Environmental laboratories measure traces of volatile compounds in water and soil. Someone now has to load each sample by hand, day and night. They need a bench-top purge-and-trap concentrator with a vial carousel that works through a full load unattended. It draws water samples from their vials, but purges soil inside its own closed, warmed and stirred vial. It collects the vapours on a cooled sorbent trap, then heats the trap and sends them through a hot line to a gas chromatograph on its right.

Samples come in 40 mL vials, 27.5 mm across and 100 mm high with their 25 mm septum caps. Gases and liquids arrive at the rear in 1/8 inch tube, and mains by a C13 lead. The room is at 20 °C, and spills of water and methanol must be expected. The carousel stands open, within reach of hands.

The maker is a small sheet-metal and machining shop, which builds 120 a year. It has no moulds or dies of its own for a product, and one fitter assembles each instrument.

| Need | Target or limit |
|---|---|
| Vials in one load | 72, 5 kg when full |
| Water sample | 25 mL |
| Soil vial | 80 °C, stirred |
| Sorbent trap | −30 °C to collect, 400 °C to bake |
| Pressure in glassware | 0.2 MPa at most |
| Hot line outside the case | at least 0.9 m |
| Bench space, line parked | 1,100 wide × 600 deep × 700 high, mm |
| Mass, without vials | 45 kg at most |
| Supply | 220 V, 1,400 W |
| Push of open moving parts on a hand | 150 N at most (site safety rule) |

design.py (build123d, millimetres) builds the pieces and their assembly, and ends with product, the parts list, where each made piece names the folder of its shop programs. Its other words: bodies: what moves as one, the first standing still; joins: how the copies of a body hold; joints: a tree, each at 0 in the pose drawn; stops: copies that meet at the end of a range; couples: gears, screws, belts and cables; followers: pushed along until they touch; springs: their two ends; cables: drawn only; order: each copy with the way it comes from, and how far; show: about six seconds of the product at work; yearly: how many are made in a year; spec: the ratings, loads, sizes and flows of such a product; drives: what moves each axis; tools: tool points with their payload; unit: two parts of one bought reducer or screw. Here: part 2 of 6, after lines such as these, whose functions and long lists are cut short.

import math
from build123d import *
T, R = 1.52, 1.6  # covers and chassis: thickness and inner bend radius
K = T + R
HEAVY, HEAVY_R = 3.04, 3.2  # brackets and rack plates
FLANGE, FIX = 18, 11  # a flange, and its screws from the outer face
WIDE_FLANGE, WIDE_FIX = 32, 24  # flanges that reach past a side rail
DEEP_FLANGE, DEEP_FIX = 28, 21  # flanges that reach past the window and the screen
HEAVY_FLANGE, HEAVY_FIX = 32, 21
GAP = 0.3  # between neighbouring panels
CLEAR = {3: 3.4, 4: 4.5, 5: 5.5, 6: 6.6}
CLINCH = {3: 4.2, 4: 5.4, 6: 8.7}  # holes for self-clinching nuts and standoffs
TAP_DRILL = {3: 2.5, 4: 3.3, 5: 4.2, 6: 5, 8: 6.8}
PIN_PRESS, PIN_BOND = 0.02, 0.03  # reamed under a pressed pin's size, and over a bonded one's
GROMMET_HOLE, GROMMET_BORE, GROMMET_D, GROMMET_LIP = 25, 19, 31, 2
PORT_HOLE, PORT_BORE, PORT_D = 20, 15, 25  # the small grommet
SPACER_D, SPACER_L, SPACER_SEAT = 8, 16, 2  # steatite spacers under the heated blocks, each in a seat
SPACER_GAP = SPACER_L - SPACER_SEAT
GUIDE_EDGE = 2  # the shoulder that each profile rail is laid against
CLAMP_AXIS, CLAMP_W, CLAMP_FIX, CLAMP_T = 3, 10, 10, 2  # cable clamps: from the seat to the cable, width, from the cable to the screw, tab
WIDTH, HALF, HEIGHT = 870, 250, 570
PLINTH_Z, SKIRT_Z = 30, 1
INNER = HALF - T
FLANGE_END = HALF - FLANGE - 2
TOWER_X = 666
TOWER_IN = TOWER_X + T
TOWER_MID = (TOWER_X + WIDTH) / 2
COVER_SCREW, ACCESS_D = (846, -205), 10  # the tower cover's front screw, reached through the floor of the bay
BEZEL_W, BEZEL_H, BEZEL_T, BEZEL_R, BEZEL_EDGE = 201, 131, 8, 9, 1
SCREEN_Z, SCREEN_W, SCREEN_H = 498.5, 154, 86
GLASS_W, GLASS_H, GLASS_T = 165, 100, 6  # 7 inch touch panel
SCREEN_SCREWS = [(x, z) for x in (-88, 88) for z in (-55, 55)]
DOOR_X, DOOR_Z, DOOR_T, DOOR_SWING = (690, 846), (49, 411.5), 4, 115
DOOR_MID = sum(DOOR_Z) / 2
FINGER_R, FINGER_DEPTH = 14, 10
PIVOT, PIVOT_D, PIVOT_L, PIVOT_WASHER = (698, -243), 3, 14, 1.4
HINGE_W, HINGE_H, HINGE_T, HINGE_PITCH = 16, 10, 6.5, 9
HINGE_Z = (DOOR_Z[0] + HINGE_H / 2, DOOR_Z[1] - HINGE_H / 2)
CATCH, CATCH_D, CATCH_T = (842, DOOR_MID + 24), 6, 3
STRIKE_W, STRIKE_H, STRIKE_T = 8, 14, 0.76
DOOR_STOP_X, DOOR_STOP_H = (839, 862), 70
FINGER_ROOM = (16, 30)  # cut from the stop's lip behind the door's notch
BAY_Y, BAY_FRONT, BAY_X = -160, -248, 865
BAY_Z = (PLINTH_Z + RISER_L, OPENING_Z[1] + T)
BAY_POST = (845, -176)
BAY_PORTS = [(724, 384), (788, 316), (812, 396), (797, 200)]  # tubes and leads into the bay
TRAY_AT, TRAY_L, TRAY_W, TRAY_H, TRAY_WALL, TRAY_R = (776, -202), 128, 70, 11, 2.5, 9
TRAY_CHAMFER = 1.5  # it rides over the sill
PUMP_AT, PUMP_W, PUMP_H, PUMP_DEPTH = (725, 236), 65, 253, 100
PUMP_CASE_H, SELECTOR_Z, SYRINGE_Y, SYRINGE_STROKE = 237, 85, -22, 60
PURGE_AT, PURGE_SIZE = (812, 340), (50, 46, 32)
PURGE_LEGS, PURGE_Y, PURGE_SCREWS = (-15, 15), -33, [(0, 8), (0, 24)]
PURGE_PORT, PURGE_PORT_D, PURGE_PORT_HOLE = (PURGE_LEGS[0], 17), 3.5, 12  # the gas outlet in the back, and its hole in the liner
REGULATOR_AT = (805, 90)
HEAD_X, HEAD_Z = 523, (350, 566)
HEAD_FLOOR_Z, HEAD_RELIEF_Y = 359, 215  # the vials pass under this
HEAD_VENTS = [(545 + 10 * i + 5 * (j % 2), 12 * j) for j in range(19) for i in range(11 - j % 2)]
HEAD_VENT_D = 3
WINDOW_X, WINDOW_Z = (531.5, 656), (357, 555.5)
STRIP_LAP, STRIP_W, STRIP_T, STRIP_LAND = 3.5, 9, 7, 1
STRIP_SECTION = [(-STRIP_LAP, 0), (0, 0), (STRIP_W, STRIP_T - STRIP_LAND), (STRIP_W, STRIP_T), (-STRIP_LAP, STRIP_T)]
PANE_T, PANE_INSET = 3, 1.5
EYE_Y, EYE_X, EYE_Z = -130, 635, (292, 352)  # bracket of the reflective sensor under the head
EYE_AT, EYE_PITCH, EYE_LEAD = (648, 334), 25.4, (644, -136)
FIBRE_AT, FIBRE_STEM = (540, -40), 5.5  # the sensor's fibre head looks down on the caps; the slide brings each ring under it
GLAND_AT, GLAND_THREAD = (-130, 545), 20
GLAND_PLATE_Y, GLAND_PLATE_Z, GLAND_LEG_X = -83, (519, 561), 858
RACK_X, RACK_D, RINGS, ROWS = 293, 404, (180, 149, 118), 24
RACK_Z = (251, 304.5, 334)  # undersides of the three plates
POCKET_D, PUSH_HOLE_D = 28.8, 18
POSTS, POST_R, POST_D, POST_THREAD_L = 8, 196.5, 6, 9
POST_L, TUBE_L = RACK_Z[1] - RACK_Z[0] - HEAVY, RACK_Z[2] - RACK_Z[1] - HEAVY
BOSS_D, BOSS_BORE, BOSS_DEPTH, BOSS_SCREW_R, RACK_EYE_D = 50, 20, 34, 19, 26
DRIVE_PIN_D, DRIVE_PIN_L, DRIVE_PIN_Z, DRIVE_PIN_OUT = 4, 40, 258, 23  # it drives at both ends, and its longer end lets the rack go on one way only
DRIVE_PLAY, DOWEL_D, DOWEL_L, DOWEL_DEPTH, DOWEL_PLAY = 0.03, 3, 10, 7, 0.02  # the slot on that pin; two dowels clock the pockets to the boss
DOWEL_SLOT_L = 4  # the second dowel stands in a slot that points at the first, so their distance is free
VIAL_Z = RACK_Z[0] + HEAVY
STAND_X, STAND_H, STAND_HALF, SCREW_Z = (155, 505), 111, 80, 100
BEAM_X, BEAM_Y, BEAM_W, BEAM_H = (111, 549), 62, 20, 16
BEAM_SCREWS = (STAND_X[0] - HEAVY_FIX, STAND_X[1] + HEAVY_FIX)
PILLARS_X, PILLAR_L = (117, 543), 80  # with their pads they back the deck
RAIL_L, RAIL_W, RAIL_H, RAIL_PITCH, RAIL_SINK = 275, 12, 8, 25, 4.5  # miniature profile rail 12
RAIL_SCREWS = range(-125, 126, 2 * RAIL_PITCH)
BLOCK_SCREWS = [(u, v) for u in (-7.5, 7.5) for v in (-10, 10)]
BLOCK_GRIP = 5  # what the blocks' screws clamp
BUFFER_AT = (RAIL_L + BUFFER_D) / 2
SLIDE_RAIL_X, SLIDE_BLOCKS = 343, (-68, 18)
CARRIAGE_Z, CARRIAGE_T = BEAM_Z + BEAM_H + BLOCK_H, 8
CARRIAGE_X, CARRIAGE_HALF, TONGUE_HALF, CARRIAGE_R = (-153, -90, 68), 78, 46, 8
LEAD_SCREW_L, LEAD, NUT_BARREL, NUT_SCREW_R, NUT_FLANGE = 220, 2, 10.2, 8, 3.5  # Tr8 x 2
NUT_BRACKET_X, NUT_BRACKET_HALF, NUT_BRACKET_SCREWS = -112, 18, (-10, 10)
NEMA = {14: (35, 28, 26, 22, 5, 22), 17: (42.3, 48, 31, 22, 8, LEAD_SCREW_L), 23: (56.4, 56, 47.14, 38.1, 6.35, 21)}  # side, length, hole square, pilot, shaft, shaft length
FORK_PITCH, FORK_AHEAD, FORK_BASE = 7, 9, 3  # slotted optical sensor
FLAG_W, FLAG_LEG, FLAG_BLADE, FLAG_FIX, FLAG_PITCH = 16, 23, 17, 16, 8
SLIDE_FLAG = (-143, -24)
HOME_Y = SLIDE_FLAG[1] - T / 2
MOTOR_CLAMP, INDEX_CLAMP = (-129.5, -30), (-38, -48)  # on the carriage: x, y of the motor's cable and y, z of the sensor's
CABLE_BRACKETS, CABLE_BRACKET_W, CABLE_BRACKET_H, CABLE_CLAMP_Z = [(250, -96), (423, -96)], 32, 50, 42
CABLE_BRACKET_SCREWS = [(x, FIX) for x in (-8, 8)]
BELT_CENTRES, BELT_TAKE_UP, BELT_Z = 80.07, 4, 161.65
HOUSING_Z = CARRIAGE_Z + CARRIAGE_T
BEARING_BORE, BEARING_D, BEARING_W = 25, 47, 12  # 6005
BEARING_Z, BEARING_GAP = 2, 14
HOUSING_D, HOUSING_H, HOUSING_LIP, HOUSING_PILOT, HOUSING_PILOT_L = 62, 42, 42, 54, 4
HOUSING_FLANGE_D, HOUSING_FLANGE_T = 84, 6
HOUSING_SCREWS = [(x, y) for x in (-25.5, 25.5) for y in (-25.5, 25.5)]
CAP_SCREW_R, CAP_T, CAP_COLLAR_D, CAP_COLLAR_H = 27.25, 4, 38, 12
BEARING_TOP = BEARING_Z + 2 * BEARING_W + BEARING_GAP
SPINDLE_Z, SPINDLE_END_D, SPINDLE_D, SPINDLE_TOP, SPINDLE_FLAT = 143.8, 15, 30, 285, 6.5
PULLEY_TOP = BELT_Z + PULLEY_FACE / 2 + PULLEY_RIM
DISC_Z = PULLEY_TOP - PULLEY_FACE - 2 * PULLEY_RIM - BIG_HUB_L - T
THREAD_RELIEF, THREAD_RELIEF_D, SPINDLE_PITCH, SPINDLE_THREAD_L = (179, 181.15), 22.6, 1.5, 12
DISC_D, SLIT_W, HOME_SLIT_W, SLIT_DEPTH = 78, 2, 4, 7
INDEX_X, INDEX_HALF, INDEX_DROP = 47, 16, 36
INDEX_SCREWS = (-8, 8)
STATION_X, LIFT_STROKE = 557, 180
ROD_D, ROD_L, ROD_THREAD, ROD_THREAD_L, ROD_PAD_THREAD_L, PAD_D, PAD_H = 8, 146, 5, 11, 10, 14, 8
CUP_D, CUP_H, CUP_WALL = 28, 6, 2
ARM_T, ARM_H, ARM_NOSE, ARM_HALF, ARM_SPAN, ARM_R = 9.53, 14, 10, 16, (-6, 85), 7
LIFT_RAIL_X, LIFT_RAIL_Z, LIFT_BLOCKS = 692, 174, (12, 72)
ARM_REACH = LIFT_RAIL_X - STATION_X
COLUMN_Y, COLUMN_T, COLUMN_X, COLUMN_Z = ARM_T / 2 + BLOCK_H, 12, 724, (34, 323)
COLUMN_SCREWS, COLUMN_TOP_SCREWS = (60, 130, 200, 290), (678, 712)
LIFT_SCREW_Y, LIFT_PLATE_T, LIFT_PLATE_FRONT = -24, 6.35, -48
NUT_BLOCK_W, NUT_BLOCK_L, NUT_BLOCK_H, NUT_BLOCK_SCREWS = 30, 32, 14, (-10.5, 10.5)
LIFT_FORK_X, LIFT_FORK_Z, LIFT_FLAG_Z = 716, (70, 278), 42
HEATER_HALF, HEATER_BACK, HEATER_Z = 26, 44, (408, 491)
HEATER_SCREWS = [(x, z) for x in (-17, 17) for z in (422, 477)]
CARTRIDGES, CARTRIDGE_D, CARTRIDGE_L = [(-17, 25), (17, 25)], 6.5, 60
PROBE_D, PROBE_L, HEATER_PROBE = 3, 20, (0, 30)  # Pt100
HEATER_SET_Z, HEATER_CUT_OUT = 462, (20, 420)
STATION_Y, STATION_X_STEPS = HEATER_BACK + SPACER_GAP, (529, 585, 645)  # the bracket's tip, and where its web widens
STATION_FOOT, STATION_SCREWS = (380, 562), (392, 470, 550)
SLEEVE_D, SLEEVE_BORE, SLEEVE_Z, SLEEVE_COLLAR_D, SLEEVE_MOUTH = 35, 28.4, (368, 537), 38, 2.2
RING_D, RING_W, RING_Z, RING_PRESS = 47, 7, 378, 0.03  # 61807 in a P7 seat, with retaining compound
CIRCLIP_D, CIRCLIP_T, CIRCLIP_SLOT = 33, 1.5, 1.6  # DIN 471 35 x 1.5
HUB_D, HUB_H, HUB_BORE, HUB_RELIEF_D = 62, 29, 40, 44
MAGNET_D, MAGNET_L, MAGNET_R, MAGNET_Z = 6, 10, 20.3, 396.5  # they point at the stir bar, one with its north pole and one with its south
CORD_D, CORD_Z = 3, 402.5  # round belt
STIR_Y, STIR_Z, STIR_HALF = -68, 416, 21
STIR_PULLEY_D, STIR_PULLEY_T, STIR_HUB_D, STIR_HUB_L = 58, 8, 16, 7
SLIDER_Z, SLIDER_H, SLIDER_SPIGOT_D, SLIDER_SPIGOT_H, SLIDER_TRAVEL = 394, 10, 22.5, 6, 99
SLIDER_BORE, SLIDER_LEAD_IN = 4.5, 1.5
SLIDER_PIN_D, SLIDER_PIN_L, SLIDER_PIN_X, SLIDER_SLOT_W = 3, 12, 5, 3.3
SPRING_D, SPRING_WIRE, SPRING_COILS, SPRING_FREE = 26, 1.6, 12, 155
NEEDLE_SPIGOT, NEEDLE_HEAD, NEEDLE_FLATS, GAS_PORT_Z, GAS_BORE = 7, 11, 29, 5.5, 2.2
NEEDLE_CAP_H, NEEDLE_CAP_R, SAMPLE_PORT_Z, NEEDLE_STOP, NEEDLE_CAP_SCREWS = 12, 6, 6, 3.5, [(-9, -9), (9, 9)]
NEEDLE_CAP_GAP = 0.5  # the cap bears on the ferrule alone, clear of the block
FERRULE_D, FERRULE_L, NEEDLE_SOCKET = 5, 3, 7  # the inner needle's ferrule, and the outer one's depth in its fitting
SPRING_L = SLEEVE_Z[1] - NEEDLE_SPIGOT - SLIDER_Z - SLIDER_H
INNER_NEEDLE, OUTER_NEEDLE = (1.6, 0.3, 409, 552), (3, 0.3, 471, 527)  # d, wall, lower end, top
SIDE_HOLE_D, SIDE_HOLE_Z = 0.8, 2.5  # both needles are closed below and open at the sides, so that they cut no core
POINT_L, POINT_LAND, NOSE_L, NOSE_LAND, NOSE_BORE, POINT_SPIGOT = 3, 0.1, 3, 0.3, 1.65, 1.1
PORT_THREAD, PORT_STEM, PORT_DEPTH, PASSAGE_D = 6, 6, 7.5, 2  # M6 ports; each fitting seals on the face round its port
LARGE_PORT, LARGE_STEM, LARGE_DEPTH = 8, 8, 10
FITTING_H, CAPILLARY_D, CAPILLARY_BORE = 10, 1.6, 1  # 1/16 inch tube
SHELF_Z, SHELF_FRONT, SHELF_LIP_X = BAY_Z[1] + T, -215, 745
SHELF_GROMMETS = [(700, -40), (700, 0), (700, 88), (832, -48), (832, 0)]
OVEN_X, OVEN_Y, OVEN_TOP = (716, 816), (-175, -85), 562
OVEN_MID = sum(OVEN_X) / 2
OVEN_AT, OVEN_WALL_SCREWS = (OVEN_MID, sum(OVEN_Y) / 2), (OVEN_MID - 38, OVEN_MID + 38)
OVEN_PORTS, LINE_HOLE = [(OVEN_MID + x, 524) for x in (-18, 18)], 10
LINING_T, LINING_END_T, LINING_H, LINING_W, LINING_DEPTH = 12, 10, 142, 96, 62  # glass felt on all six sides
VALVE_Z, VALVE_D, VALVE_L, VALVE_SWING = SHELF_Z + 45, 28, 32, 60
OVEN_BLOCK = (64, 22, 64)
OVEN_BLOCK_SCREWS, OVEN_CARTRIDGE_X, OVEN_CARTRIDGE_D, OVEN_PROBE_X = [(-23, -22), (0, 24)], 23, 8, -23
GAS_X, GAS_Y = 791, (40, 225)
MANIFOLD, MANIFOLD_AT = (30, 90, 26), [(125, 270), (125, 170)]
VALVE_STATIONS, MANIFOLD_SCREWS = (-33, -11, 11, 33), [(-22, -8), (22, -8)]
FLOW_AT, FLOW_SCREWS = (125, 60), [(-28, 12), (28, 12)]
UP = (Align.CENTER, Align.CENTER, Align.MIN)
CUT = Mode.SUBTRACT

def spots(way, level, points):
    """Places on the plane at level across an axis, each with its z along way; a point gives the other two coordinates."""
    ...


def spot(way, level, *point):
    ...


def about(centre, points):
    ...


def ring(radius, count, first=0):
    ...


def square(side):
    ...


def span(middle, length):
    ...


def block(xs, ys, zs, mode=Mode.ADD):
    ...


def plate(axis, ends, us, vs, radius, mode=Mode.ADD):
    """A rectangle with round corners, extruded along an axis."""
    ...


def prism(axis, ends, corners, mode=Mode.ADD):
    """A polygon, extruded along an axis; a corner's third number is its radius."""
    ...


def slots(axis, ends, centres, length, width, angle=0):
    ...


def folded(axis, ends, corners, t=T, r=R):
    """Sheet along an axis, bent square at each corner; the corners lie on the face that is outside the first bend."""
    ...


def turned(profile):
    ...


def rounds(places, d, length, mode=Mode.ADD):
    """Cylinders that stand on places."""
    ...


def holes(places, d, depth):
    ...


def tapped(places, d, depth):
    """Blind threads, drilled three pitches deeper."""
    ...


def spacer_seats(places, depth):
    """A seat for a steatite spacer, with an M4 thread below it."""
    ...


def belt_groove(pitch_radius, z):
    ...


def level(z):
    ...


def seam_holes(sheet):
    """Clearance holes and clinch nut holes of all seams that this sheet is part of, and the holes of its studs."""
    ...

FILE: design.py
def make_bezel():
    """Its back lies on z = 0."""
    with BuildPart() as bezel:
        plate("Z", (0, BEZEL_T), span(0, BEZEL_W), span(0, BEZEL_H), BEZEL_R)
        chamfer(bezel.edges().group_by(Axis.Z)[-1], BEZEL_EDGE)
        plate("Z", (0, BEZEL_T), span(0, SCREEN_W), span(0, SCREEN_H), 2, CUT)
        plate("Z", (0, GLASS_T), span(0, GLASS_W + 3), span(0, GLASS_H + 3), 4, CUT)
        holes(spots("-Z", 0, SCREEN_SCREWS), 3, 5.5)
        holes(spots("-Z", 0, SCREEN_SCREWS), TAP_DRILL[3], 6.5)
    return bezel.part


def make_door():
    faces = (-HALF, DOOR_T - HALF)
    with BuildPart() as door:
        plate("Y", faces, DOOR_X, DOOR_Z, 1)
        holes(spots("-Y", -HALF, [(DOOR_X[1] + FINGER_R - FINGER_DEPTH, DOOR_MID)]), 2 * FINGER_R, DOOR_T)
        holes(spots("-Y", -HALF, [(x, z) for x in span(PIVOT[0], HINGE_PITCH) for z in HINGE_Z]), CLEAR[3], DOOR_T)
    return door.part


HINGE_SCREWS = [(x, 0) for x in span(0, HINGE_PITCH)]


def make_hinge_plate():
    with BuildPart() as cheek:
        plate("Z", (0, T), span(0, HINGE_W), span(0, HINGE_H), 1)
        holes(spots("+Z", T, HINGE_SCREWS), CLEAR[3], T)
    return cheek.part


def make_hinge_block():
    """The face that lies on the door is z = 0."""
    with BuildPart() as knuckle:
        plate("Z", (-HINGE_T, 0), span(0, HINGE_W), span(0, HINGE_H), 1)
        holes(spots("+Z", 0, HINGE_SCREWS), 3, HINGE_T)
        holes([spot("+Y", HINGE_H / 2, 0, DOOR_T - HALF - PIVOT[1])], PIVOT_D + PIN_BOND, HINGE_H)
    return knuckle.part


def make_strike():
    with BuildPart() as strike:
        plate("Z", (0, STRIKE_T), span(0, STRIKE_W), span(0, STRIKE_H), 2)
    return strike.part


def make_door_stop():
    lip = DOOR_T - HALF + STRIKE_T + CATCH_T
    with BuildPart() as stop:
        folded("Z", span(DOOR_MID, DOOR_STOP_H), [(DOOR_STOP_X[0], lip), (DOOR_STOP_X[1], lip), (DOOR_STOP_X[1], BAY_Y), (DOOR_STOP_X[1] - FLANGE, BAY_Y)])
        plate("Y", (lip, lip + T), span(DOOR_STOP_X[0], 2 * FINGER_ROOM[0]), span(DOOR_MID, FINGER_ROOM[1]), 3, CUT)
        seam_holes("Door stop")
    return stop.part


def make_bay_liner():
    back = BAY_Y + T
    with BuildPart() as liner:
        folded("X", (TOWER_IN + K, BAY_X), [(BAY_FRONT, BAY_Z[0]), (back, BAY_Z[0]), (back, BAY_Z[1]), (BAY_FRONT, BAY_Z[1])])
        folded("Z", (BAY_Z[0] + K, BAY_Z[1] - K), [(TOWER_IN, BAY_Y + FLANGE), (TOWER_IN, BAY_Y), (TOWER_MID, BAY_Y)])
        plate("Y", (BAY_Y, back), span(PUMP_AT[0], PUMP_W + 2), span(PUMP_AT[1], PUMP_CASE_H + 2), 1, CUT)
        holes(spots("+Z", BAY_Z[1], [PIVOT]), PIVOT_D + 0.3, BAY_Z[1])
        holes(spots("+Y", back, BAY_PORTS), PORT_HOLE, T)
        holes(spots("+Y", back, [REGULATOR_AT]), GLAND_THREAD + 0.5, T)
        holes(spots("+Y", back, about(PURGE_AT, PURGE_SCREWS)), CLEAR[4], T)
        holes(spots("+Y", back, about(PURGE_AT, [PURGE_PORT])), PURGE_PORT_HOLE, T)
        holes(spots("-Z", BAY_Z[0], [BAY_POST]), CLEAR[4], T)
        holes(spots("-Z", BAY_Z[0], [COVER_SCREW]), ACCESS_D, T)
        seam_holes("Bay liner")
    return liner.part


def make_drip_tray():
    with BuildPart() as tray:
        plate("Z", (0, TRAY_H), span(0, TRAY_L), span(0, TRAY_W), TRAY_R)
        chamfer(tray.edges().group_by(Axis.Z)[0], TRAY_CHAMFER)
        plate("Z", (TRAY_WALL, TRAY_H), span(0, TRAY_L - 2 * TRAY_WALL), span(0, TRAY_W - 2 * TRAY_WALL), TRAY_R - TRAY_WALL, CUT)
    return tray.part


def make_purge_head():
    """Carries the purge tube; its back lies on y = 0. Left leg: dip tube above, gas outlet behind. Right leg: purge gas above."""
    wide, deep, high = PURGE_SIZE
    legs, outlet = [(x, PURGE_Y) for x in PURGE_LEGS], spots("+Y", 0, [PURGE_PORT])
    with BuildPart() as head:
        plate("Z", (0, high), span(0, wide), (-deep, 0), 2)
        tapped(spots("-Z", 0, legs), LARGE_PORT, LARGE_DEPTH)
        tapped(spots("+Z", high, legs), PORT_THREAD, PORT_DEPTH)
        holes(spots("+Z", high, legs), PASSAGE_D + 1, high)
        tapped(outlet, PORT_THREAD, PORT_DEPTH)
        holes(outlet, PURGE_PORT_D, -PURGE_Y)
        tapped(spots("+Y", 0, PURGE_SCREWS), 4, 10)
    return head.part


def make_head_cover():
    with BuildPart() as cover:
        folded("Y", (-HALF, HALF), [(HEAD_X, HEAD_Z[0]), (HEAD_X, HEAD_Z[1]), (TOWER_X - GAP, HEAD_Z[1])])
        plate("X", (HEAD_X, HEAD_X + T), (-HEAD_RELIEF_Y, HEAD_RELIEF_Y), (HEAD_Z[0] - 10, HEAD_FLOOR_Z), 4, CUT)
        holes(spots("+Z", HEAD_Z[1], HEAD_VENTS), HEAD_VENT_D, T)
        seam_holes("Head cover")
    return cover.part


def make_head_front():
    left, top = HEAD_X + T, HEAD_Z[1] - T
    with BuildPart() as front:
        folded("Z", (HEAD_Z[0], top - K), [(left + K, -HALF), (TOWER_X, -HALF), (TOWER_X, DEEP_FLANGE - HALF)])
        folded("X", (left + K, TOWER_X - K), [(-HALF, SCREEN_Z), (-HALF, top), (FLANGE - HALF, top)])
        folded("Z", (HEAD_Z[0], top - K), [(left, FIX - HALF), (left, -HALF), (STATION_X, -HALF)])
        block((left, left + T), (FIX - HALF, DEEP_FLANGE - HALF), (top - WIDE_FLANGE, top - K))
        plate("Y", (-HALF, -INNER), WINDOW_X, WINDOW_Z, 0.5, CUT)
        seam_holes("Head front")
    return front.part


def make_head_rear():
    left, top = HEAD_X + T, HEAD_Z[1] - T
    with BuildPart() as rear:
        folded("Z", (HEAD_Z[0], top - K), [(left, HALF - FLANGE), (left, HALF), (TOWER_X, HALF), (TOWER_X, HALF - FLANGE)])
        folded("X", (left + K, TOWER_X - K), [(HALF, SCREEN_Z), (HALF, top), (HALF - FLANGE, top)])
        seam_holes("Head rear")
    return rear.part


def make_head_floor():
    left, lip = HEAD_X + T, HEAD_FLOOR_Z + FLANGE
    with BuildPart() as floor:
        folded("Y", (DEEP_FLANGE + 2 - HALF, FLANGE_END), [(left, lip), (left, HEAD_FLOOR_Z), (TOWER_X, HEAD_FLOOR_Z), (TOWER_X, lip)])
        holes(spots("-Z", HEAD_FLOOR_Z, [(STATION_X, 0)]), SLEEVE_D, T)
        holes(spots("-Z", HEAD_FLOOR_Z, [EYE_LEAD]), PORT_HOLE, T)
        holes(spots("-Z", HEAD_FLOOR_Z, [FIBRE_AT]), CLINCH[6], T)
        seam_holes("Head floor")
    return floor.part


def make_window_strip(length):
    """Lies along z with the window's edge on the axis; x points into the window and y into the head."""
    reach = length / 2 + STRIP_LAP
    with BuildPart() as strip:
        prism("Z", (-reach, reach), STRIP_SECTION)
        for end in (-1, 1):
            prism("Y", (0, STRIP_T), [(-STRIP_LAP, end * reach), (STRIP_W, end * (length / 2 - STRIP_W)), (STRIP_W, end * reach)], CUT)
    return strip.part


WINDOW_W, WINDOW_H = WINDOW_X[1] - WINDOW_X[0], WINDOW_Z[1] - WINDOW_Z[0]


def make_window_stile():
    return make_window_strip(WINDOW_H)


def make_window_rail():
    return make_window_strip(WINDOW_W)


def make_window_pane():
    with BuildPart() as pane:
        plate("Z", (0, PANE_T), span(0, WINDOW_W - 2 * PANE_INSET), span(0, WINDOW_H - 2 * PANE_INSET), 2)
    return pane.part


def make_sensor_bracket():
    with BuildPart() as bracket:
        folded("Z", EYE_Z, [(EYE_X, EYE_Y), (TOWER_X, EYE_Y), (TOWER_X, EYE_Y + FLANGE)])
        holes(spots("-Y", EYE_Y, [(EYE_AT[0], z) for z in span(EYE_AT[1], EYE_PITCH)]), CLEAR[3], T)
        seam_holes("Sensor bracket")
    return bracket.part


def make_shelf():
    low, lip = BAY_Z[1], BAY_Z[1] + FLANGE
    with BuildPart() as shelf:
        folded("Y", (SHELF_FRONT, FLANGE_END), [(TOWER_IN, lip), (TOWER_IN, low), (GLAND_LEG_X - K, low)])
        folded("Y", (BAY_Y + 10, FLANGE_END), [(TOWER_MID, SHELF_Z), (GLAND_LEG_X, SHELF_Z), (GLAND_LEG_X, SHELF_Z - FLANGE)])
        folded("X", (TOWER_X + FLANGE + 2, SHELF_LIP_X), [(0, low), (INNER, low), (INNER, lip)])
        holes(spots("+Z", SHELF_Z, SHELF_GROMMETS), GROMMET_HOLE, T)
        seam_holes("Shelf")
    return shelf.part


def make_gas_bracket():
    lip = GAS_X - FLANGE
    with BuildPart() as bracket:
        folded("Y", GAS_Y, [(lip, PLINTH_Z), (GAS_X, PLINTH_Z), (GAS_X, BAY_Z[1]), (lip, BAY_Z[1])])
        holes(spots("+X", GAS_X, [p for at in MANIFOLD_AT for p in about(at, MANIFOLD_SCREWS)] + about(FLOW_AT, FLOW_SCREWS)), CLEAR[4], T)
        seam_holes("Gas bracket")
    return bracket.part


# ---------------------------------------------------------------- slide
def motor_holes(way, face, centre, nema, depth):
    holes([spot(way, face, *centre)], NEMA[nema][3] + 0.3, depth)
    holes(spots(way, face, about(centre, square(NEMA[nema][2]))), CLEAR[3], depth)


HOME_SCREWS = [(-HEAVY_FIX, y) for y in span(HOME_Y, FORK_PITCH)]


def make_slide_stand():
    with BuildPart() as stand:
        folded("Y", (-STAND_HALF, STAND_HALF), [(-HEAVY_FLANGE, 0), (0, 0), (0, STAND_H), (-HEAVY_FLANGE, STAND_H)], HEAVY, HEAVY_R)
        holes(spots("+Z", STAND_H, [(-HEAVY_FIX, y) for y in (-BEAM_Y, BEAM_Y)]), CLINCH[4], STAND_H)
        motor_holes("+X", 0, (0, SCREW_Z - PLINTH_Z), 17, HEAVY)
        holes(spots("+Z", STAND_H, HOME_SCREWS), 3, HEAVY)
    return stand.part


def make_slide_beam():
    """Its origin lies under the middle of the rail. The second beam is tightened after the carriage has run from end to end."""
    ends = [x - SLIDE_RAIL_X for x in BEAM_X]
    with BuildPart() as beam:
        plate("Z", (0, BEAM_H + GUIDE_EDGE), ends, span(0, BEAM_W), 2)
        block(ends, (-BEAM_W, RAIL_W / 2), (BEAM_H, BEAM_H + GUIDE_EDGE), CUT)
        holes(spots("+Z", BEAM_H, [(x - SLIDE_RAIL_X, 0) for x in BEAM_SCREWS]), CLEAR[4], BEAM_H)
        tapped(spots("+Z", BEAM_H, [(x, 0) for x in (*RAIL_SCREWS, -BUFFER_AT, BUFFER_AT)]), 3, 7)
        tapped(spots("+Z", BEAM_H, [(x - SLIDE_RAIL_X, 0) for x in PILLARS_X]), 4, 10)
    return beam.part


def make_cable_bracket():
    """The clamp lies on y = 0."""
    with BuildPart() as bracket:
        folded("X", span(0, CABLE_BRACKET_W), [(0, CABLE_BRACKET_H), (0, 0), (FLANGE, 0)])
        holes(spots("+Z", T, CABLE_BRACKET_SCREWS) + [spot("-Y", 0, 0, CABLE_CLAMP_Z)], CLINCH[4], T)
    return bracket.part


CARRIAGE_BLOCKS = [(x, y) for x in SLIDE_BLOCKS for y in (-BEAM_Y, BEAM_Y)]
CARRIAGE_BLOCK_SCREWS = [p for at in CARRIAGE_BLOCKS for p in about(at, BLOCK_SCREWS)]
NUT_BRACKET_FIX = [(NUT_BRACKET_X - HEAVY_FIX, y) for y in NUT_BRACKET_SCREWS]
SLIDE_FLAG_FIX = [(x, SLIDE_FLAG[1] - FLAG_FIX) for x in span(SLIDE_FLAG[0], FLAG_PITCH)]
INDEX_FIX = [(INDEX_X + FIX, y) for y in INDEX_SCREWS]
MOTOR_CLAMP_FIX = (MOTOR_CLAMP[0] + CLAMP_FIX, MOTOR_CLAMP[1])
CAROUSEL_MOTOR_SCREWS = about((-BELT_CENTRES, 0), square(NEMA[23][2]))


def make_carriage():
    tip, neck, end = CARRIAGE_X
    side = [(tip, TONGUE_HALF, 3), (neck, TONGUE_HALF, CARRIAGE_R), (neck, CARRIAGE_HALF, CARRIAGE_R), (end, CARRIAGE_HALF, CARRIAGE_R)]
    with BuildPart() as carriage:
        prism("Z", (0, CARRIAGE_T), [(x, -y, r) for x, y, r in side] + side[::-1])
        holes(level(CARRIAGE_T), HOUSING_PILOT, CARRIAGE_T)
        slots("Z", (0, CARRIAGE_T), [(-BELT_CENTRES, 0)], NEMA[23][3] + 0.2 + BELT_TAKE_UP, NEMA[23][3] + 0.2)
        slots("Z", (0, CARRIAGE_T), CAROUSEL_MOTOR_SCREWS, CLEAR[4] + BELT_TAKE_UP, CLEAR[4])
        holes(spots("+Z", CARRIAGE_T, CARRIAGE_BLOCK_SCREWS), CLEAR[3], CARRIAGE_T)
        holes(spots("+Z", CARRIAGE_T, CARRIAGE_BLOCK_SCREWS), 6, CARRIAGE_T - BLOCK_GRIP)
        holes(spots("+Z", CARRIAGE_T, HOUSING_SCREWS + NUT_BRACKET_FIX + [MOTOR_CLAMP_FIX]), 4, CARRIAGE_T)
        holes(spots("+Z", CARRIAGE_T, SLIDE_FLAG_FIX + INDEX_FIX), 3, CARRIAGE_T)
    return carriage.part


NUT_SCREWS = ring(NUT_SCREW_R, 4, 45)


def make_nut_bracket():
    """Hangs from z = 0; the nut's flange lies on x = 0."""
    axis = (0, SCREW_Z - CARRIAGE_Z)
    with BuildPart() as bracket:
        folded("Y", (-NUT_BRACKET_HALF, NUT_BRACKET_HALF), [(-HEAVY_FLANGE, 0), (0, 0), (0, axis[1] - NUT_BRACKET_HALF)], HEAVY, HEAVY_R)
        holes(spots("+Z", 0, [(-HEAVY_FIX, y) for y in NUT_BRACKET_SCREWS]), CLEAR[4], HEAVY)
        holes(spots("+X", 0, [axis]), NUT_BARREL + 0.3, HEAVY)
        holes(spots("+X", 0, about(axis, NUT_SCREWS)), 3, HEAVY)
    return bracket.part


FLAG_SCREWS = [(x, -FLAG_FIX) for x in span(0, FLAG_PITCH)]


def make_flag():
    """Its leg hangs under z = 0 and its blade points down from there."""
    with BuildPart() as flag:
        folded("X", span(0, FLAG_W), [(-FLAG_LEG, 0), (0, 0), (0, -FLAG_BLADE)])
        holes(spots("+Z", 0, FLAG_SCREWS), CLEAR[3], T)
    return flag.part


# ---------------------------------------------------------------- carousel
INDEX_FORK_SCREWS = [(-FORK_AHEAD, z) for z in span(DISC_Z + T / 2 - CARRIAGE_Z, FORK_PITCH)]
INDEX_CLAMP_FIX = (INDEX_CLAMP[0] + CLAMP_FIX, INDEX_CLAMP[1])


def make_index_bracket():
    with BuildPart() as bracket:
        folded("Y", (-INDEX_HALF, INDEX_HALF), [(FLANGE, 0), (0, 0), (0, -INDEX_DROP)])
        block((0, T), (INDEX_CLAMP[0] - CLAMP_AXIS, INDEX_HALF), (INDEX_CLAMP[1] - 8, -INDEX_DROP))
        holes(spots("-X", 0, [INDEX_CLAMP_FIX]), CLINCH[4], T)
        holes(spots("+Z", 0, [(FIX, y) for y in INDEX_SCREWS]), CLEAR[3], T)
        holes(spots("-X", 0, INDEX_FORK_SCREWS), CLINCH[3], T)
    return bracket.part


HOUSING = [
    (HOUSING_LIP / 2, -HOUSING_PILOT_L, 0.4), (HOUSING_PILOT / 2 - 0.02, -HOUSING_PILOT_L, 0.6), (HOUSING_PILOT / 2 - 0.02, 0),
    (HOUSING_FLANGE_D / 2, 0, 0.5), (HOUSING_FLANGE_D / 2, HOUSING_FLANGE_T, 0.5), (HOUSING_D / 2, HOUSING_FLANGE_T), (HOUSING_D / 2, HOUSING_H, 0.5),
    (BEARING_D / 2, HOUSING_H, 0.6), (BEARING_D / 2, BEARING_Z), (HOUSING_LIP / 2, BEARING_Z)]
CAP_SCREWS = ring(CAP_SCREW_R, 3)


def make_bearing_housing():
    with BuildPart() as housing:
        turned(HOUSING)
        holes(spots("+Z", HOUSING_FLANGE_T, HOUSING_SCREWS), CLEAR[4], HOUSING_FLANGE_T)
        tapped(spots("+Z", HOUSING_H, CAP_SCREWS), 3, 8)
    return housing.part


CAP_SPIGOT = HOUSING_H - BEARING_TOP
BEARING_CAP = [
    (HOUSING_LIP / 2, -CAP_SPIGOT), (BEARING_D / 2 - 0.05, -CAP_SPIGOT, 0.4), (BEARING_D / 2 - 0.05, 0), (HOUSING_D / 2, 0, 0.4), (HOUSING_D / 2, CAP_T, 0.5),
    (CAP_COLLAR_D / 2, CAP_T), (CAP_COLLAR_D / 2, CAP_COLLAR_H, 1), (SPINDLE_D / 2 + 0.5, CAP_COLLAR_H, 0.4), (SPINDLE_D / 2 + 0.5, 0), (HOUSING_LIP / 2, 0)]


def make_bearing_cap():
    with BuildPart() as cap:
        turned(BEARING_CAP)
        holes(spots("+Z", CAP_T, CAP_SCREWS), CLEAR[3], CAP_T)
    return cap.part


def bush(bore, d, length, edge=0.3):
    return [(bore / 2, 0, edge), (d / 2, 0, edge), (d / 2, length, edge), (bore / 2, length, edge)]


OUTER_SPACER = bush(HOUSING_LIP, BEARING_D - 0.1, BEARING_GAP)
INNER_SPACER = bush(BEARING_BORE + 0.1, SPINDLE_D, BEARING_GAP)


def make_outer_spacer():
    with BuildPart() as spacer:
        turned(OUTER_SPACER)
    return spacer.part


def make_inner_spacer():
    with BuildPart() as spacer:
        turned(INNER_SPACER)
    return spacer.part


SHOULDER_Z = HOUSING_Z + BEARING_TOP
SPINDLE = [(r, z - SPINDLE_Z, *edge) for r, z, *edge in [
    (0, SPINDLE_Z), (SPINDLE_END_D / 2 - 0.01, SPINDLE_Z, 0.4), (SPINDLE_END_D / 2 - 0.01, PULLEY_TOP),
    (BEARING_BORE / 2, PULLEY_TOP, 1.2), (BEARING_BORE / 2, THREAD_RELIEF[0]), (THREAD_RELIEF_D / 2, THREAD_RELIEF[0]),  # M25 x 1.5
    (THREAD_RELIEF_D / 2, THREAD_RELIEF[1]), (BEARING_BORE / 2 + 0.003, THREAD_RELIEF[1]), (BEARING_BORE / 2 + 0.003, SHOULDER_Z),  # k5
    (SPINDLE_D / 2, SHOULDER_Z, 0.3), (SPINDLE_D / 2, RACK_Z[0], 0.3), (BOSS_BORE / 2 - 0.025, RACK_Z[0]), (BOSS_BORE / 2 - 0.025, SPINDLE_TOP, 1), (0, SPINDLE_TOP)]]
FLAT_L = PULLEY_TOP - SPINDLE_Z - 10


def make_spindle():
    with BuildPart() as spindle:
        turned(SPINDLE)
        block((SPINDLE_FLAT, SPINDLE_D), span(0, SPINDLE_D), (0, FLAT_L), CUT)
        tapped([spot("-Z", 0, 0, 0), spot("+Z", SPINDLE_TOP - SPINDLE_Z, 0, 0)], 5, SPINDLE_THREAD_L)
        holes([spot("+X", BOSS_BORE, 0, DRIVE_PIN_Z - SPINDLE_Z)], DRIVE_PIN_D - PIN_PRESS, 2 * BOSS_BORE)
    return spindle.part


def make_index_disc():
    with BuildPart() as disc:
        with BuildSketch():
            Circle(DISC_D / 2)
            with PolarLocations(DISC_D / 2, ROWS):
                Rectangle(2 * SLIT_DEPTH, SLIT_W, mode=CUT)
            with Locations((DISC_D / 2, 0)):
                Rectangle(2 * SLIT_DEPTH, HOME_SLIT_W, mode=CUT)
            Circle(SPINDLE_END_D / 2 + 0.1, mode=CUT)
            with Locations((SPINDLE_FLAT + 0.1, 0)):
                Rectangle(2, SPINDLE_END_D, align=(Align.MIN, Align.CENTER))
        extrude(amount=T)
    return disc.part


POCKETS = [p for radius in RINGS for p in ring(radius, ROWS)]
POST_PLACES = ring(POST_R, POSTS, 180 / ROWS)
BOSS_SCREWS, DOWELS = ring(BOSS_SCREW_R, 3, 90), ring(BOSS_SCREW_R, 2)


def rack_plate(pocket, eye):
    Cylinder(RACK_D / 2, HEAVY, align=UP)
    holes(spots("+Z", HEAVY, POCKETS), pocket, HEAVY)
    holes(spots("+Z", HEAVY, POST_PLACES + BOSS_SCREWS), CLEAR[3], HEAVY)
    holes(level(HEAVY), eye, HEAVY)


def make_rack_floor():
    with BuildPart() as disc:
        rack_plate(PUSH_HOLE_D, BOSS_BORE + 0.6)
        block((DRIVE_PIN_OUT - DRIVE_PIN_L - 1, DRIVE_PIN_OUT + 1), span(0, DRIVE_PIN_D + 1), (0, HEAVY), CUT)
    return disc.part


def make_pocket_plate():
    with BuildPart() as disc:
        rack_plate(POCKET_D, RACK_EYE_D)
        holes(spots("+Z", HEAVY, DOWELS[:1]), DOWEL_D + DOWEL_PLAY, HEAVY)
        slots("Z", (0, HEAVY), DOWELS[1:], DOWEL_SLOT_L, DOWEL_D + DOWEL_PLAY)
    return disc.part


BOSS = [(BOSS_BORE / 2, 0, 0.8), (BOSS_D / 2, 0, 0.5), (BOSS_D / 2, POST_L, 0.5), (CLEAR[5] / 2, POST_L), (CLEAR[5] / 2, BOSS_DEPTH), (BOSS_BORE / 2, BOSS_DEPTH)]
BOSS_SLOT_W, BOSS_SLOT_H = DRIVE_PIN_D + DRIVE_PLAY, DRIVE_PIN_Z - VIAL_Z + DRIVE_PIN_D / 2 + 0.5


def make_rack_boss():
    with BuildPart() as boss:
        turned(BOSS)
        block((-BOSS_D, BOSS_D), span(0, BOSS_SLOT_W), (0, BOSS_SLOT_H), CUT)
        holes(spots("+Z", POST_L, DOWELS), DOWEL_D - PIN_PRESS, DOWEL_DEPTH)
        tapped(spots("-Z", 0, BOSS_SCREWS) + spots("+Z", POST_L, BOSS_SCREWS), 3, 7)
    return boss.part


POST = [(0, 0), (POST_D / 2, 0, 0.3), (POST_D / 2, POST_L, 0.3), (0, POST_L)]
POST_TUBE = [(CLEAR[3] / 2, 0), (POST_D / 2, 0, 0.3), (POST_D / 2, TUBE_L, 0.3), (CLEAR[3] / 2, TUBE_L)]


def make_rack_post():
    with BuildPart() as post:
        turned(POST)
        tapped([spot("-Z", 0, 0, 0), spot("+Z", POST_L, 0, 0)], 3, POST_THREAD_L)
    return post.part


def make_rack_tube():
    with BuildPart() as tube:
        turned(POST_TUBE)
    return tube.part


# ---------------------------------------------------------------- lift
LIFT_RAIL_SCREWS = [(LIFT_RAIL_X, LIFT_RAIL_Z + z) for z in RAIL_SCREWS]
LIFT_FORK_SCREWS = [(x, z) for x in span(LIFT_FORK_X, FORK_PITCH) for z in LIFT_FORK_Z]
COLUMN_MID = COLUMN_Y + COLUMN_T / 2


def make_lift_column():
    with BuildPart() as column:
        block((TOWER_IN, COLUMN_X), (COLUMN_Y, COLUMN_Y + COLUMN_T), COLUMN_Z)
        block((TOWER_IN, LIFT_RAIL_X - RAIL_W / 2), (COLUMN_Y - GUIDE_EDGE, COLUMN_Y), COLUMN_Z)
        tapped(spots("-Y", COLUMN_Y, LIFT_RAIL_SCREWS + LIFT_FORK_SCREWS + [(LIFT_RAIL_X, LIFT_RAIL_Z + BUFFER_AT)]), 3, 7)
        tapped(spots("-X", TOWER_IN, [(COLUMN_MID, z) for z in COLUMN_SCREWS]), 4, 10)
        tapped(spots("+Z", COLUMN_Z[1], [(x, COLUMN_MID) for x in COLUMN_TOP_SCREWS]), 4, 11)
    return column.part

def make_lift_motor_plate():
    """Its origin lies on the lead screw's axis."""
    with BuildPart() as seat:
        plate("Z", (0, LIFT_PLATE_T), (TOWER_IN + 1 - LIFT_RAIL_X, COLUMN_X - LIFT_RAIL_X - 4), (LIFT_PLATE_FRONT - LIFT_SCREW_Y, COLUMN_Y + COLUMN_T - LIFT_SCREW_Y), 3)
        motor_holes("+Z", LIFT_PLATE_T, (0, 0), 17, LIFT_PLATE_T)
        holes(spots("+Z", LIFT_PLATE_T, [(x - LIFT_RAIL_X, COLUMN_MID - LIFT_SCREW_Y) for x in COLUMN_TOP_SCREWS]), CLEAR[4], LIFT_PLATE_T)
    return seat.part


ARM_BLOCK_SCREWS = [(ARM_REACH + v, z + u) for z in LIFT_BLOCKS for u, v in BLOCK_SCREWS]
ARM_NUT_SCREWS = [(ARM_REACH + x, LIFT_BLOCKS[1]) for x in NUT_BLOCK_SCREWS]
LIFT_FLAG_X = LIFT_FORK_X + T / 2
ARM_FLAG_SCREWS = [(LIFT_FLAG_X - FLAG_FIX - STATION_X, z) for z in span(LIFT_FLAG_Z, FLAG_PITCH)]


def make_lift_arm():
    """Its origin lies under the rod."""
    near, far = span(ARM_REACH, 2 * ARM_HALF)
    with BuildPart() as arm:
        prism("Y", span(0, ARM_T), [(-ARM_NOSE, 0, 2), (near, 0, 3.5), (near, ARM_SPAN[0], 2), (far, ARM_SPAN[0], 2), (far, ARM_SPAN[1], 2), (near, ARM_SPAN[1], 2), (near, ARM_H, ARM_R), (-ARM_NOSE, ARM_H, 2)])
        holes(spots("-Y", -ARM_T / 2, ARM_BLOCK_SCREWS), CLEAR[3], ARM_T)
        holes(spots("-Y", -ARM_T / 2, ARM_BLOCK_SCREWS), 6, ARM_T - BLOCK_GRIP)
        holes(spots("-Y", -ARM_T / 2, ARM_NUT_SCREWS + ARM_FLAG_SCREWS), 3, ARM_T)
        holes(level(ARM_H), CLEAR[ROD_THREAD], ARM_H)
    return arm.part


def make_lift_nut_block():
    """The nut's flange lies on z = 0."""
    back = -ARM_T / 2 - LIFT_SCREW_Y
    with BuildPart() as holder:
        plate("Z", (-NUT_BLOCK_H, 0), span(0, NUT_BLOCK_W), (back - NUT_BLOCK_L, back), 1)
        holes(level(0), NUT_BARREL + 0.2, NUT_BLOCK_H)
        tapped(spots("+Z", 0, NUT_SCREWS), 3, 7)
        holes(spots("+Y", back, [(x, -NUT_BLOCK_H / 2) for x in NUT_BLOCK_SCREWS]), CLEAR[3], NUT_BLOCK_L)
    return holder.part


ROD = [(0, 0), (ROD_D / 2, 0, 0.2), (ROD_D / 2, ROD_L, 0.4), (0, ROD_L)]
CUP = [(CLEAR[5] / 2, 0), (CUP_D / 2, 0, 0.5), (CUP_D / 2, CUP_H, 0.3), (CUP_D / 2 - CUP_WALL, CUP_H, 0.3), (CUP_D / 2 - CUP_WALL, CUP_WALL), (CLEAR[5] / 2, CUP_WALL)]


def make_lift_rod():
    with BuildPart() as rod:
        turned(ROD)
        tapped([spot("-Z", 0, 0, 0)], ROD_THREAD, ROD_THREAD_L)
        tapped(level(ROD_L), 4, ROD_PAD_THREAD_L)
    return rod.part


def make_drip_cup():
    with BuildPart() as cup:
        turned(CUP)
    return cup.part


# ---------------------------------------------------------------- needle station and stirrer
def make_station_bracket():
    """Its foot reaches from the head's floor to the bulkhead's top flange, which take the needle's thrust."""
    tip, neck, root = STATION_X_STEPS
    low, high = [[(tip, z, 3), (neck, z), (root, foot)] for z, foot in zip(HEATER_Z, STATION_FOOT)]
    with BuildPart() as bracket:
        folded("Z", STATION_FOOT, [(root, STATION_Y), (TOWER_X, STATION_Y), (TOWER_X, STATION_Y + HEAVY_FLANGE)], HEAVY, HEAVY_R)
        prism("Y", (STATION_Y, STATION_Y + HEAVY), low + high[::-1])
        holes(spots("-Y", STATION_Y, about((STATION_X, 0), HEATER_SCREWS)), CLEAR[4], HEAVY)
        seam_holes("Station bracket")
    return bracket.part


def make_stirrer_bracket():
    with BuildPart() as bracket:
        folded("Y", span(STIR_Y, 2 * STIR_HALF), [(STATION_X - STIR_HALF, STIR_Z), (TOWER_X, STIR_Z), (TOWER_X, STIR_Z - HEAVY_FLANGE)], HEAVY, HEAVY_R)
        motor_holes("+Z", STIR_Z, (STATION_X, STIR_Y), 14, HEAVY)
        seam_holes("Stirrer bracket")
    return bracket.part


HEATER_H = HEATER_Z[1] - HEATER_Z[0]


def make_heater_block():
    set_z = HEATER_SET_Z - HEATER_Z[0]
    with BuildPart() as heater:
        plate("Z", (0, HEATER_H), span(0, 2 * HEATER_HALF), (-HEATER_HALF, HEATER_BACK), 2)
        holes(level(HEATER_H), SLEEVE_D, HEATER_H)
        holes(spots("+Z", HEATER_H, CARTRIDGES), CARTRIDGE_D + 0.1, CARTRIDGE_L)
        holes(spots("+Z", HEATER_H, [HEATER_PROBE]), PROBE_D + 0.1, PROBE_L)
        spacer_seats(spots("+Y", HEATER_BACK, [(x, z - HEATER_Z[0]) for x, z in HEATER_SCREWS]), 8)
        holes([spot("-X", -HEATER_HALF, 0, set_z)], 4, HEATER_HALF)
        for way, (x, y) in zip(("-X", "+X"), CARTRIDGES):
            holes([spot(way, math.copysign(HEATER_HALF, x), y, set_z)], 4, HEATER_HALF - abs(x))
        tapped([spot("+X", HEATER_HALF, HEATER_CUT_OUT[0], HEATER_CUT_OUT[1] - HEATER_Z[0])], 4, 6)
    return heater.part


RING_SEAT_R = SLEEVE_D / 2 - 0.01  # a slip fit, which the sleeve's heat takes up
SLEEVE = [(r, z - SLEEVE_Z[0], *edge) for r, z, *edge in [
    (SLEEVE_BORE / 2, SLEEVE_Z[0], SLEEVE_MOUTH), (RING_SEAT_R, SLEEVE_Z[0], 0.5), (RING_SEAT_R, RING_Z - CIRCLIP_SLOT), (CIRCLIP_D / 2, RING_Z - CIRCLIP_SLOT),
    (CIRCLIP_D / 2, RING_Z), (RING_SEAT_R, RING_Z), (RING_SEAT_R, RING_Z + 2 * RING_W), (SLEEVE_COLLAR_D / 2, RING_Z + 2 * RING_W),
    (SLEEVE_COLLAR_D / 2, HEATER_Z[0]), (SLEEVE_D / 2 - 0.025, HEATER_Z[0]), (SLEEVE_D / 2 - 0.025, SLEEVE_Z[1], 0.5), (SLEEVE_BORE / 2, SLEEVE_Z[1], 0.5)]]
SLIDER_PIN_Z = SLIDER_Z + SLIDER_H / 2
SLEEVE_SLOT = (SLIDER_PIN_Z - SLIDER_PIN_D / 2 - SLEEVE_Z[0], SLIDER_PIN_Z + SLIDER_TRAVEL + SLIDER_PIN_D / 2 - SLEEVE_Z[0])
NEEDLE_SCREW_Z = SLEEVE_Z[1] - NEEDLE_SPIGOT / 2


def make_vial_sleeve():
    with BuildPart() as sleeve:
        turned(SLEEVE)
        slots("X", (0, SLEEVE_D), [(0, sum(SLEEVE_SLOT) / 2)], SLEEVE_SLOT[1] - SLEEVE_SLOT[0], SLIDER_SLOT_W, 90)
        holes([spot("+Y", SLEEVE_D, 0, NEEDLE_SCREW_Z - SLEEVE_Z[0])], CLEAR[3], 2 * SLEEVE_D)
    return sleeve.part


HUB = [((RING_D - RING_PRESS) / 2, 0, 0.5), (HUB_D / 2, 0, 0.5), (HUB_D / 2, HUB_H, 0.5), (HUB_BORE / 2, HUB_H, 0.3), (HUB_BORE / 2, 2 * RING_W + 1),
       (HUB_RELIEF_D / 2, 2 * RING_W + 1), (HUB_RELIEF_D / 2, 2 * RING_W), ((RING_D - RING_PRESS) / 2, 2 * RING_W)]
HUB_PITCH_R, STIR_PITCH_R = (HUB_D - CORD_D) / 2, (STIR_PULLEY_D - CORD_D) / 2
MAGNET_PLACES = [spot(way, side * MAGNET_R, 0, MAGNET_Z - RING_Z) for way, side in (("+Y", 1), ("-Y", -1))]


def make_stirrer_hub():
    with BuildPart() as hub:
        turned(HUB)
        belt_groove(HUB_PITCH_R, CORD_Z - RING_Z)
        holes([spot("+Y", HUB_D / 2, 0, MAGNET_Z - RING_Z)], MAGNET_D + 0.1, HUB_D)
    return hub.part


STIR_BORE = NEMA[14][4] + 0.02
STIR_PULLEY = [(STIR_BORE / 2, -STIR_PULLEY_T / 2), (STIR_PULLEY_D / 2, -STIR_PULLEY_T / 2, 0.4), (STIR_PULLEY_D / 2, STIR_PULLEY_T / 2, 0.4), (STIR_HUB_D / 2, STIR_PULLEY_T / 2),
               (STIR_HUB_D / 2, STIR_PULLEY_T / 2 + STIR_HUB_L, 0.4), (STIR_BORE / 2, STIR_PULLEY_T / 2 + STIR_HUB_L)]
STIR_SET_Z = (STIR_PULLEY_T + STIR_HUB_L) / 2


def make_stirrer_pulley():
    with BuildPart() as pulley:
        turned(STIR_PULLEY)
        belt_groove(STIR_PITCH_R, 0)
        holes([spot("-X", -STIR_HUB_D / 2, 0, STIR_SET_Z)], 4, STIR_HUB_D / 2)
    return pulley.part


SLIDER = [(SLIDER_BORE / 2, 0, 0.8), (SLEEVE_BORE / 2 - 0.25, 0, 0.8), (SLEEVE_BORE / 2 - 0.25, SLIDER_H, 0.3), (SLIDER_SPIGOT_D / 2, SLIDER_H),
          (SLIDER_SPIGOT_D / 2, SLIDER_H + SLIDER_SPIGOT_H, 1), (SLIDER_BORE / 2, SLIDER_H + SLIDER_SPIGOT_H, SLIDER_LEAD_IN)]


def make_cap_slider():
    with BuildPart() as slider:
        turned(SLIDER)
        holes([spot("+X", SLEEVE_BORE / 2, 0, SLIDER_H / 2)], SLIDER_PIN_D - 0.05, SLEEVE_BORE / 2 - SLIDER_PIN_X + 1)
    return slider.part


def make_slider_spring():
    with BuildPart() as spring:
        Cylinder(SPRING_D / 2, SPRING_L, align=UP)
        Cylinder(SPRING_D / 2 - SPRING_WIRE, SPRING_L, align=UP, mode=CUT)
    return spring.part


NEEDLE_BLOCK = [(0, -NEEDLE_SPIGOT), (SLEEVE_BORE / 2 - 0.04, -NEEDLE_SPIGOT, 0.4), (SLEEVE_BORE / 2 - 0.04, 0), (SLEEVE_D / 2, 0, 0.3), (SLEEVE_D / 2, NEEDLE_HEAD, 0.3), (0, NEEDLE_HEAD)]
NEEDLE_MOUNT = spot("-Z", -NEEDLE_SPIGOT, 0, 0)
GAS_PORTS = [spot(way, side * NEEDLE_FLATS / 2, 0, GAS_PORT_Z) for way, side in (("-X", -1), ("+X", 1))]
SAMPLE_PORTS = [spot(way, side * NEEDLE_FLATS / 2, 0, SAMPLE_PORT_Z) for way, side in (("+Y", 1), ("-Y", -1))]


def make_needle_block():
    """Water: gas enters between the needles, and the sample leaves by the inner one. Soil: gas enters by the inner one, and leaves between them.

    The outer needle hangs in a fitting below; the inner one passes through, in a ferrule that the cap squeezes."""
    with BuildPart() as head:
        turned(NEEDLE_BLOCK)
        with PolarLocations(NEEDLE_FLATS / 2, 4):
            Box(SLEEVE_D, SLEEVE_D, NEEDLE_HEAD, align=(Align.MIN, Align.CENTER, Align.MIN), mode=CUT)
        tapped([NEEDLE_MOUNT, *GAS_PORTS], PORT_THREAD, PORT_DEPTH)
        holes([NEEDLE_MOUNT], GAS_BORE, NEEDLE_SPIGOT + NEEDLE_HEAD)
        holes(GAS_PORTS, PASSAGE_D, NEEDLE_FLATS / 2)
        holes(level(NEEDLE_HEAD), FERRULE_D, FERRULE_L / 2 - NEEDLE_CAP_GAP)
        tapped(spots("+Z", NEEDLE_HEAD, NEEDLE_CAP_SCREWS), 3, 5)
        tapped([spot(way, y, 0, -NEEDLE_SPIGOT / 2) for way, y in (("-Y", -SLEEVE_BORE / 2), ("+Y", SLEEVE_BORE / 2))], 3, 6.5)
    return head.part


def make_needle_cap():
    """The inner needle stops on a shoulder below the cross passage."""
    under = [spot("-Z", 0, 0, 0)]
    with BuildPart() as cap:
        plate("Z", (0, NEEDLE_CAP_H), span(0, NEEDLE_FLATS), span(0, NEEDLE_FLATS), NEEDLE_CAP_R)
        holes(under, FERRULE_D, FERRULE_L / 2)
        holes(under, INNER_NEEDLE[0] + 0.1, NEEDLE_STOP)
        holes(under, CAPILLARY_BORE, SAMPLE_PORT_Z)
        tapped(SAMPLE_PORTS, PORT_THREAD, PORT_DEPTH)
        holes(SAMPLE_PORTS, PASSAGE_D, NEEDLE_FLATS / 2)
        holes(spots("+Z", NEEDLE_CAP_H, NEEDLE_CAP_SCREWS), CLEAR[3], NEEDLE_CAP_H)
    return cap.part


def make_needle(d, wall, end, top):
    with BuildPart() as needle:
        rounds(level(0), d, top - end)
        holes(level(top - end), d - 2 * wall, top - end)
        holes([spot("+X", d / 2, 0, SIDE_HOLE_Z)], SIDE_HOLE_D, d)
    return needle.part


def make_inner_needle():
    return make_needle(*INNER_NEEDLE)


def make_outer_needle():
    return make_needle(*OUTER_NEEDLE)


def cone(needle, bore, land, length):
    """A cone below z = 0, with a spigot that goes into the needle's end."""
    d, wall, *_ = needle
    spigot = d / 2 - wall - 0.01
    return [(bore / 2, -length), (bore / 2 + land, -length), (d / 2, -0.5), (d / 2, 0), (spigot, 0), (spigot, POINT_SPIGOT), (bore / 2, POINT_SPIGOT)]


POINT, NOSE = cone(INNER_NEEDLE, 0, POINT_LAND, POINT_L), cone(OUTER_NEEDLE, NOSE_BORE, NOSE_LAND, NOSE_L)


def make_needle_point():
    with BuildPart() as point:
        turned(POINT)
    return point.part


def make_needle_nose():
    """Leads the septum from the inner needle up to the outer one."""
    with BuildPart() as nose:
        turned(NOSE)
    return nose.part


# ---------------------------------------------------------------- oven, traps and cooler
OVEN_BLOCK_Y = OVEN_Y[1] - T - SPACER_GAP - OVEN_BLOCK[1] / 2
OVEN_HALF, LINE_AT = OVEN_X[1] - OVEN_MID, (GLAND_AT[0] - OVEN_AT[1], GLAND_AT[1] - SHELF_Z)


def oven_wall(y, outward):
    """Its inner face lies at y - outward * T."""
    inner = y - outward * T
    folded("X", (OVEN_X[0] + T + GAP, OVEN_X[1] - T - GAP), [(inner, OVEN_TOP - K), (inner, SHELF_Z), (y + outward * FLANGE, SHELF_Z)])


def make_oven_front_wall():
    with BuildPart() as wall:
        oven_wall(OVEN_Y[0], -1)
        seam_holes("Oven front wall")
    return wall.part


def make_oven_rear_wall():
    with BuildPart() as wall:
        oven_wall(OVEN_Y[1], 1)
        holes([spot("+Y", OVEN_Y[1], OVEN_MID, VALVE_Z)], VALVE_D + 2, T)
        holes(spots("+Y", OVEN_Y[1], OVEN_PORTS), PORT_HOLE, T)
        holes(spots("+Y", OVEN_Y[1], about((OVEN_MID, VALVE_Z), OVEN_BLOCK_SCREWS)), CLEAR[4], T)
        seam_holes("Oven rear wall")
    return wall.part


def make_oven_front_lining():
    with BuildPart() as lining:
        plate("Y", (OVEN_Y[0] + T, OVEN_Y[0] + T + LINING_T), span(OVEN_MID, LINING_W), (SHELF_Z, SHELF_Z + LINING_H), 1)
    return lining.part


def make_oven_rear_lining():
    back = OVEN_Y[1] - T
    with BuildPart() as lining:
        plate("Y", (back - LINING_T, back), span(OVEN_MID, LINING_W), (SHELF_Z, SHELF_Z + LINING_H), 1)
        holes([spot("+Y", back, OVEN_MID, VALVE_Z)], VALVE_D + 1, LINING_T)
        holes(spots("+Y", back, OVEN_PORTS), PORT_D + 0.5, LINING_T)
        holes(spots("+Y", back, about((OVEN_MID, VALVE_Z), OVEN_BLOCK_SCREWS)), SPACER_D + 0.5, LINING_T)
    return lining.part
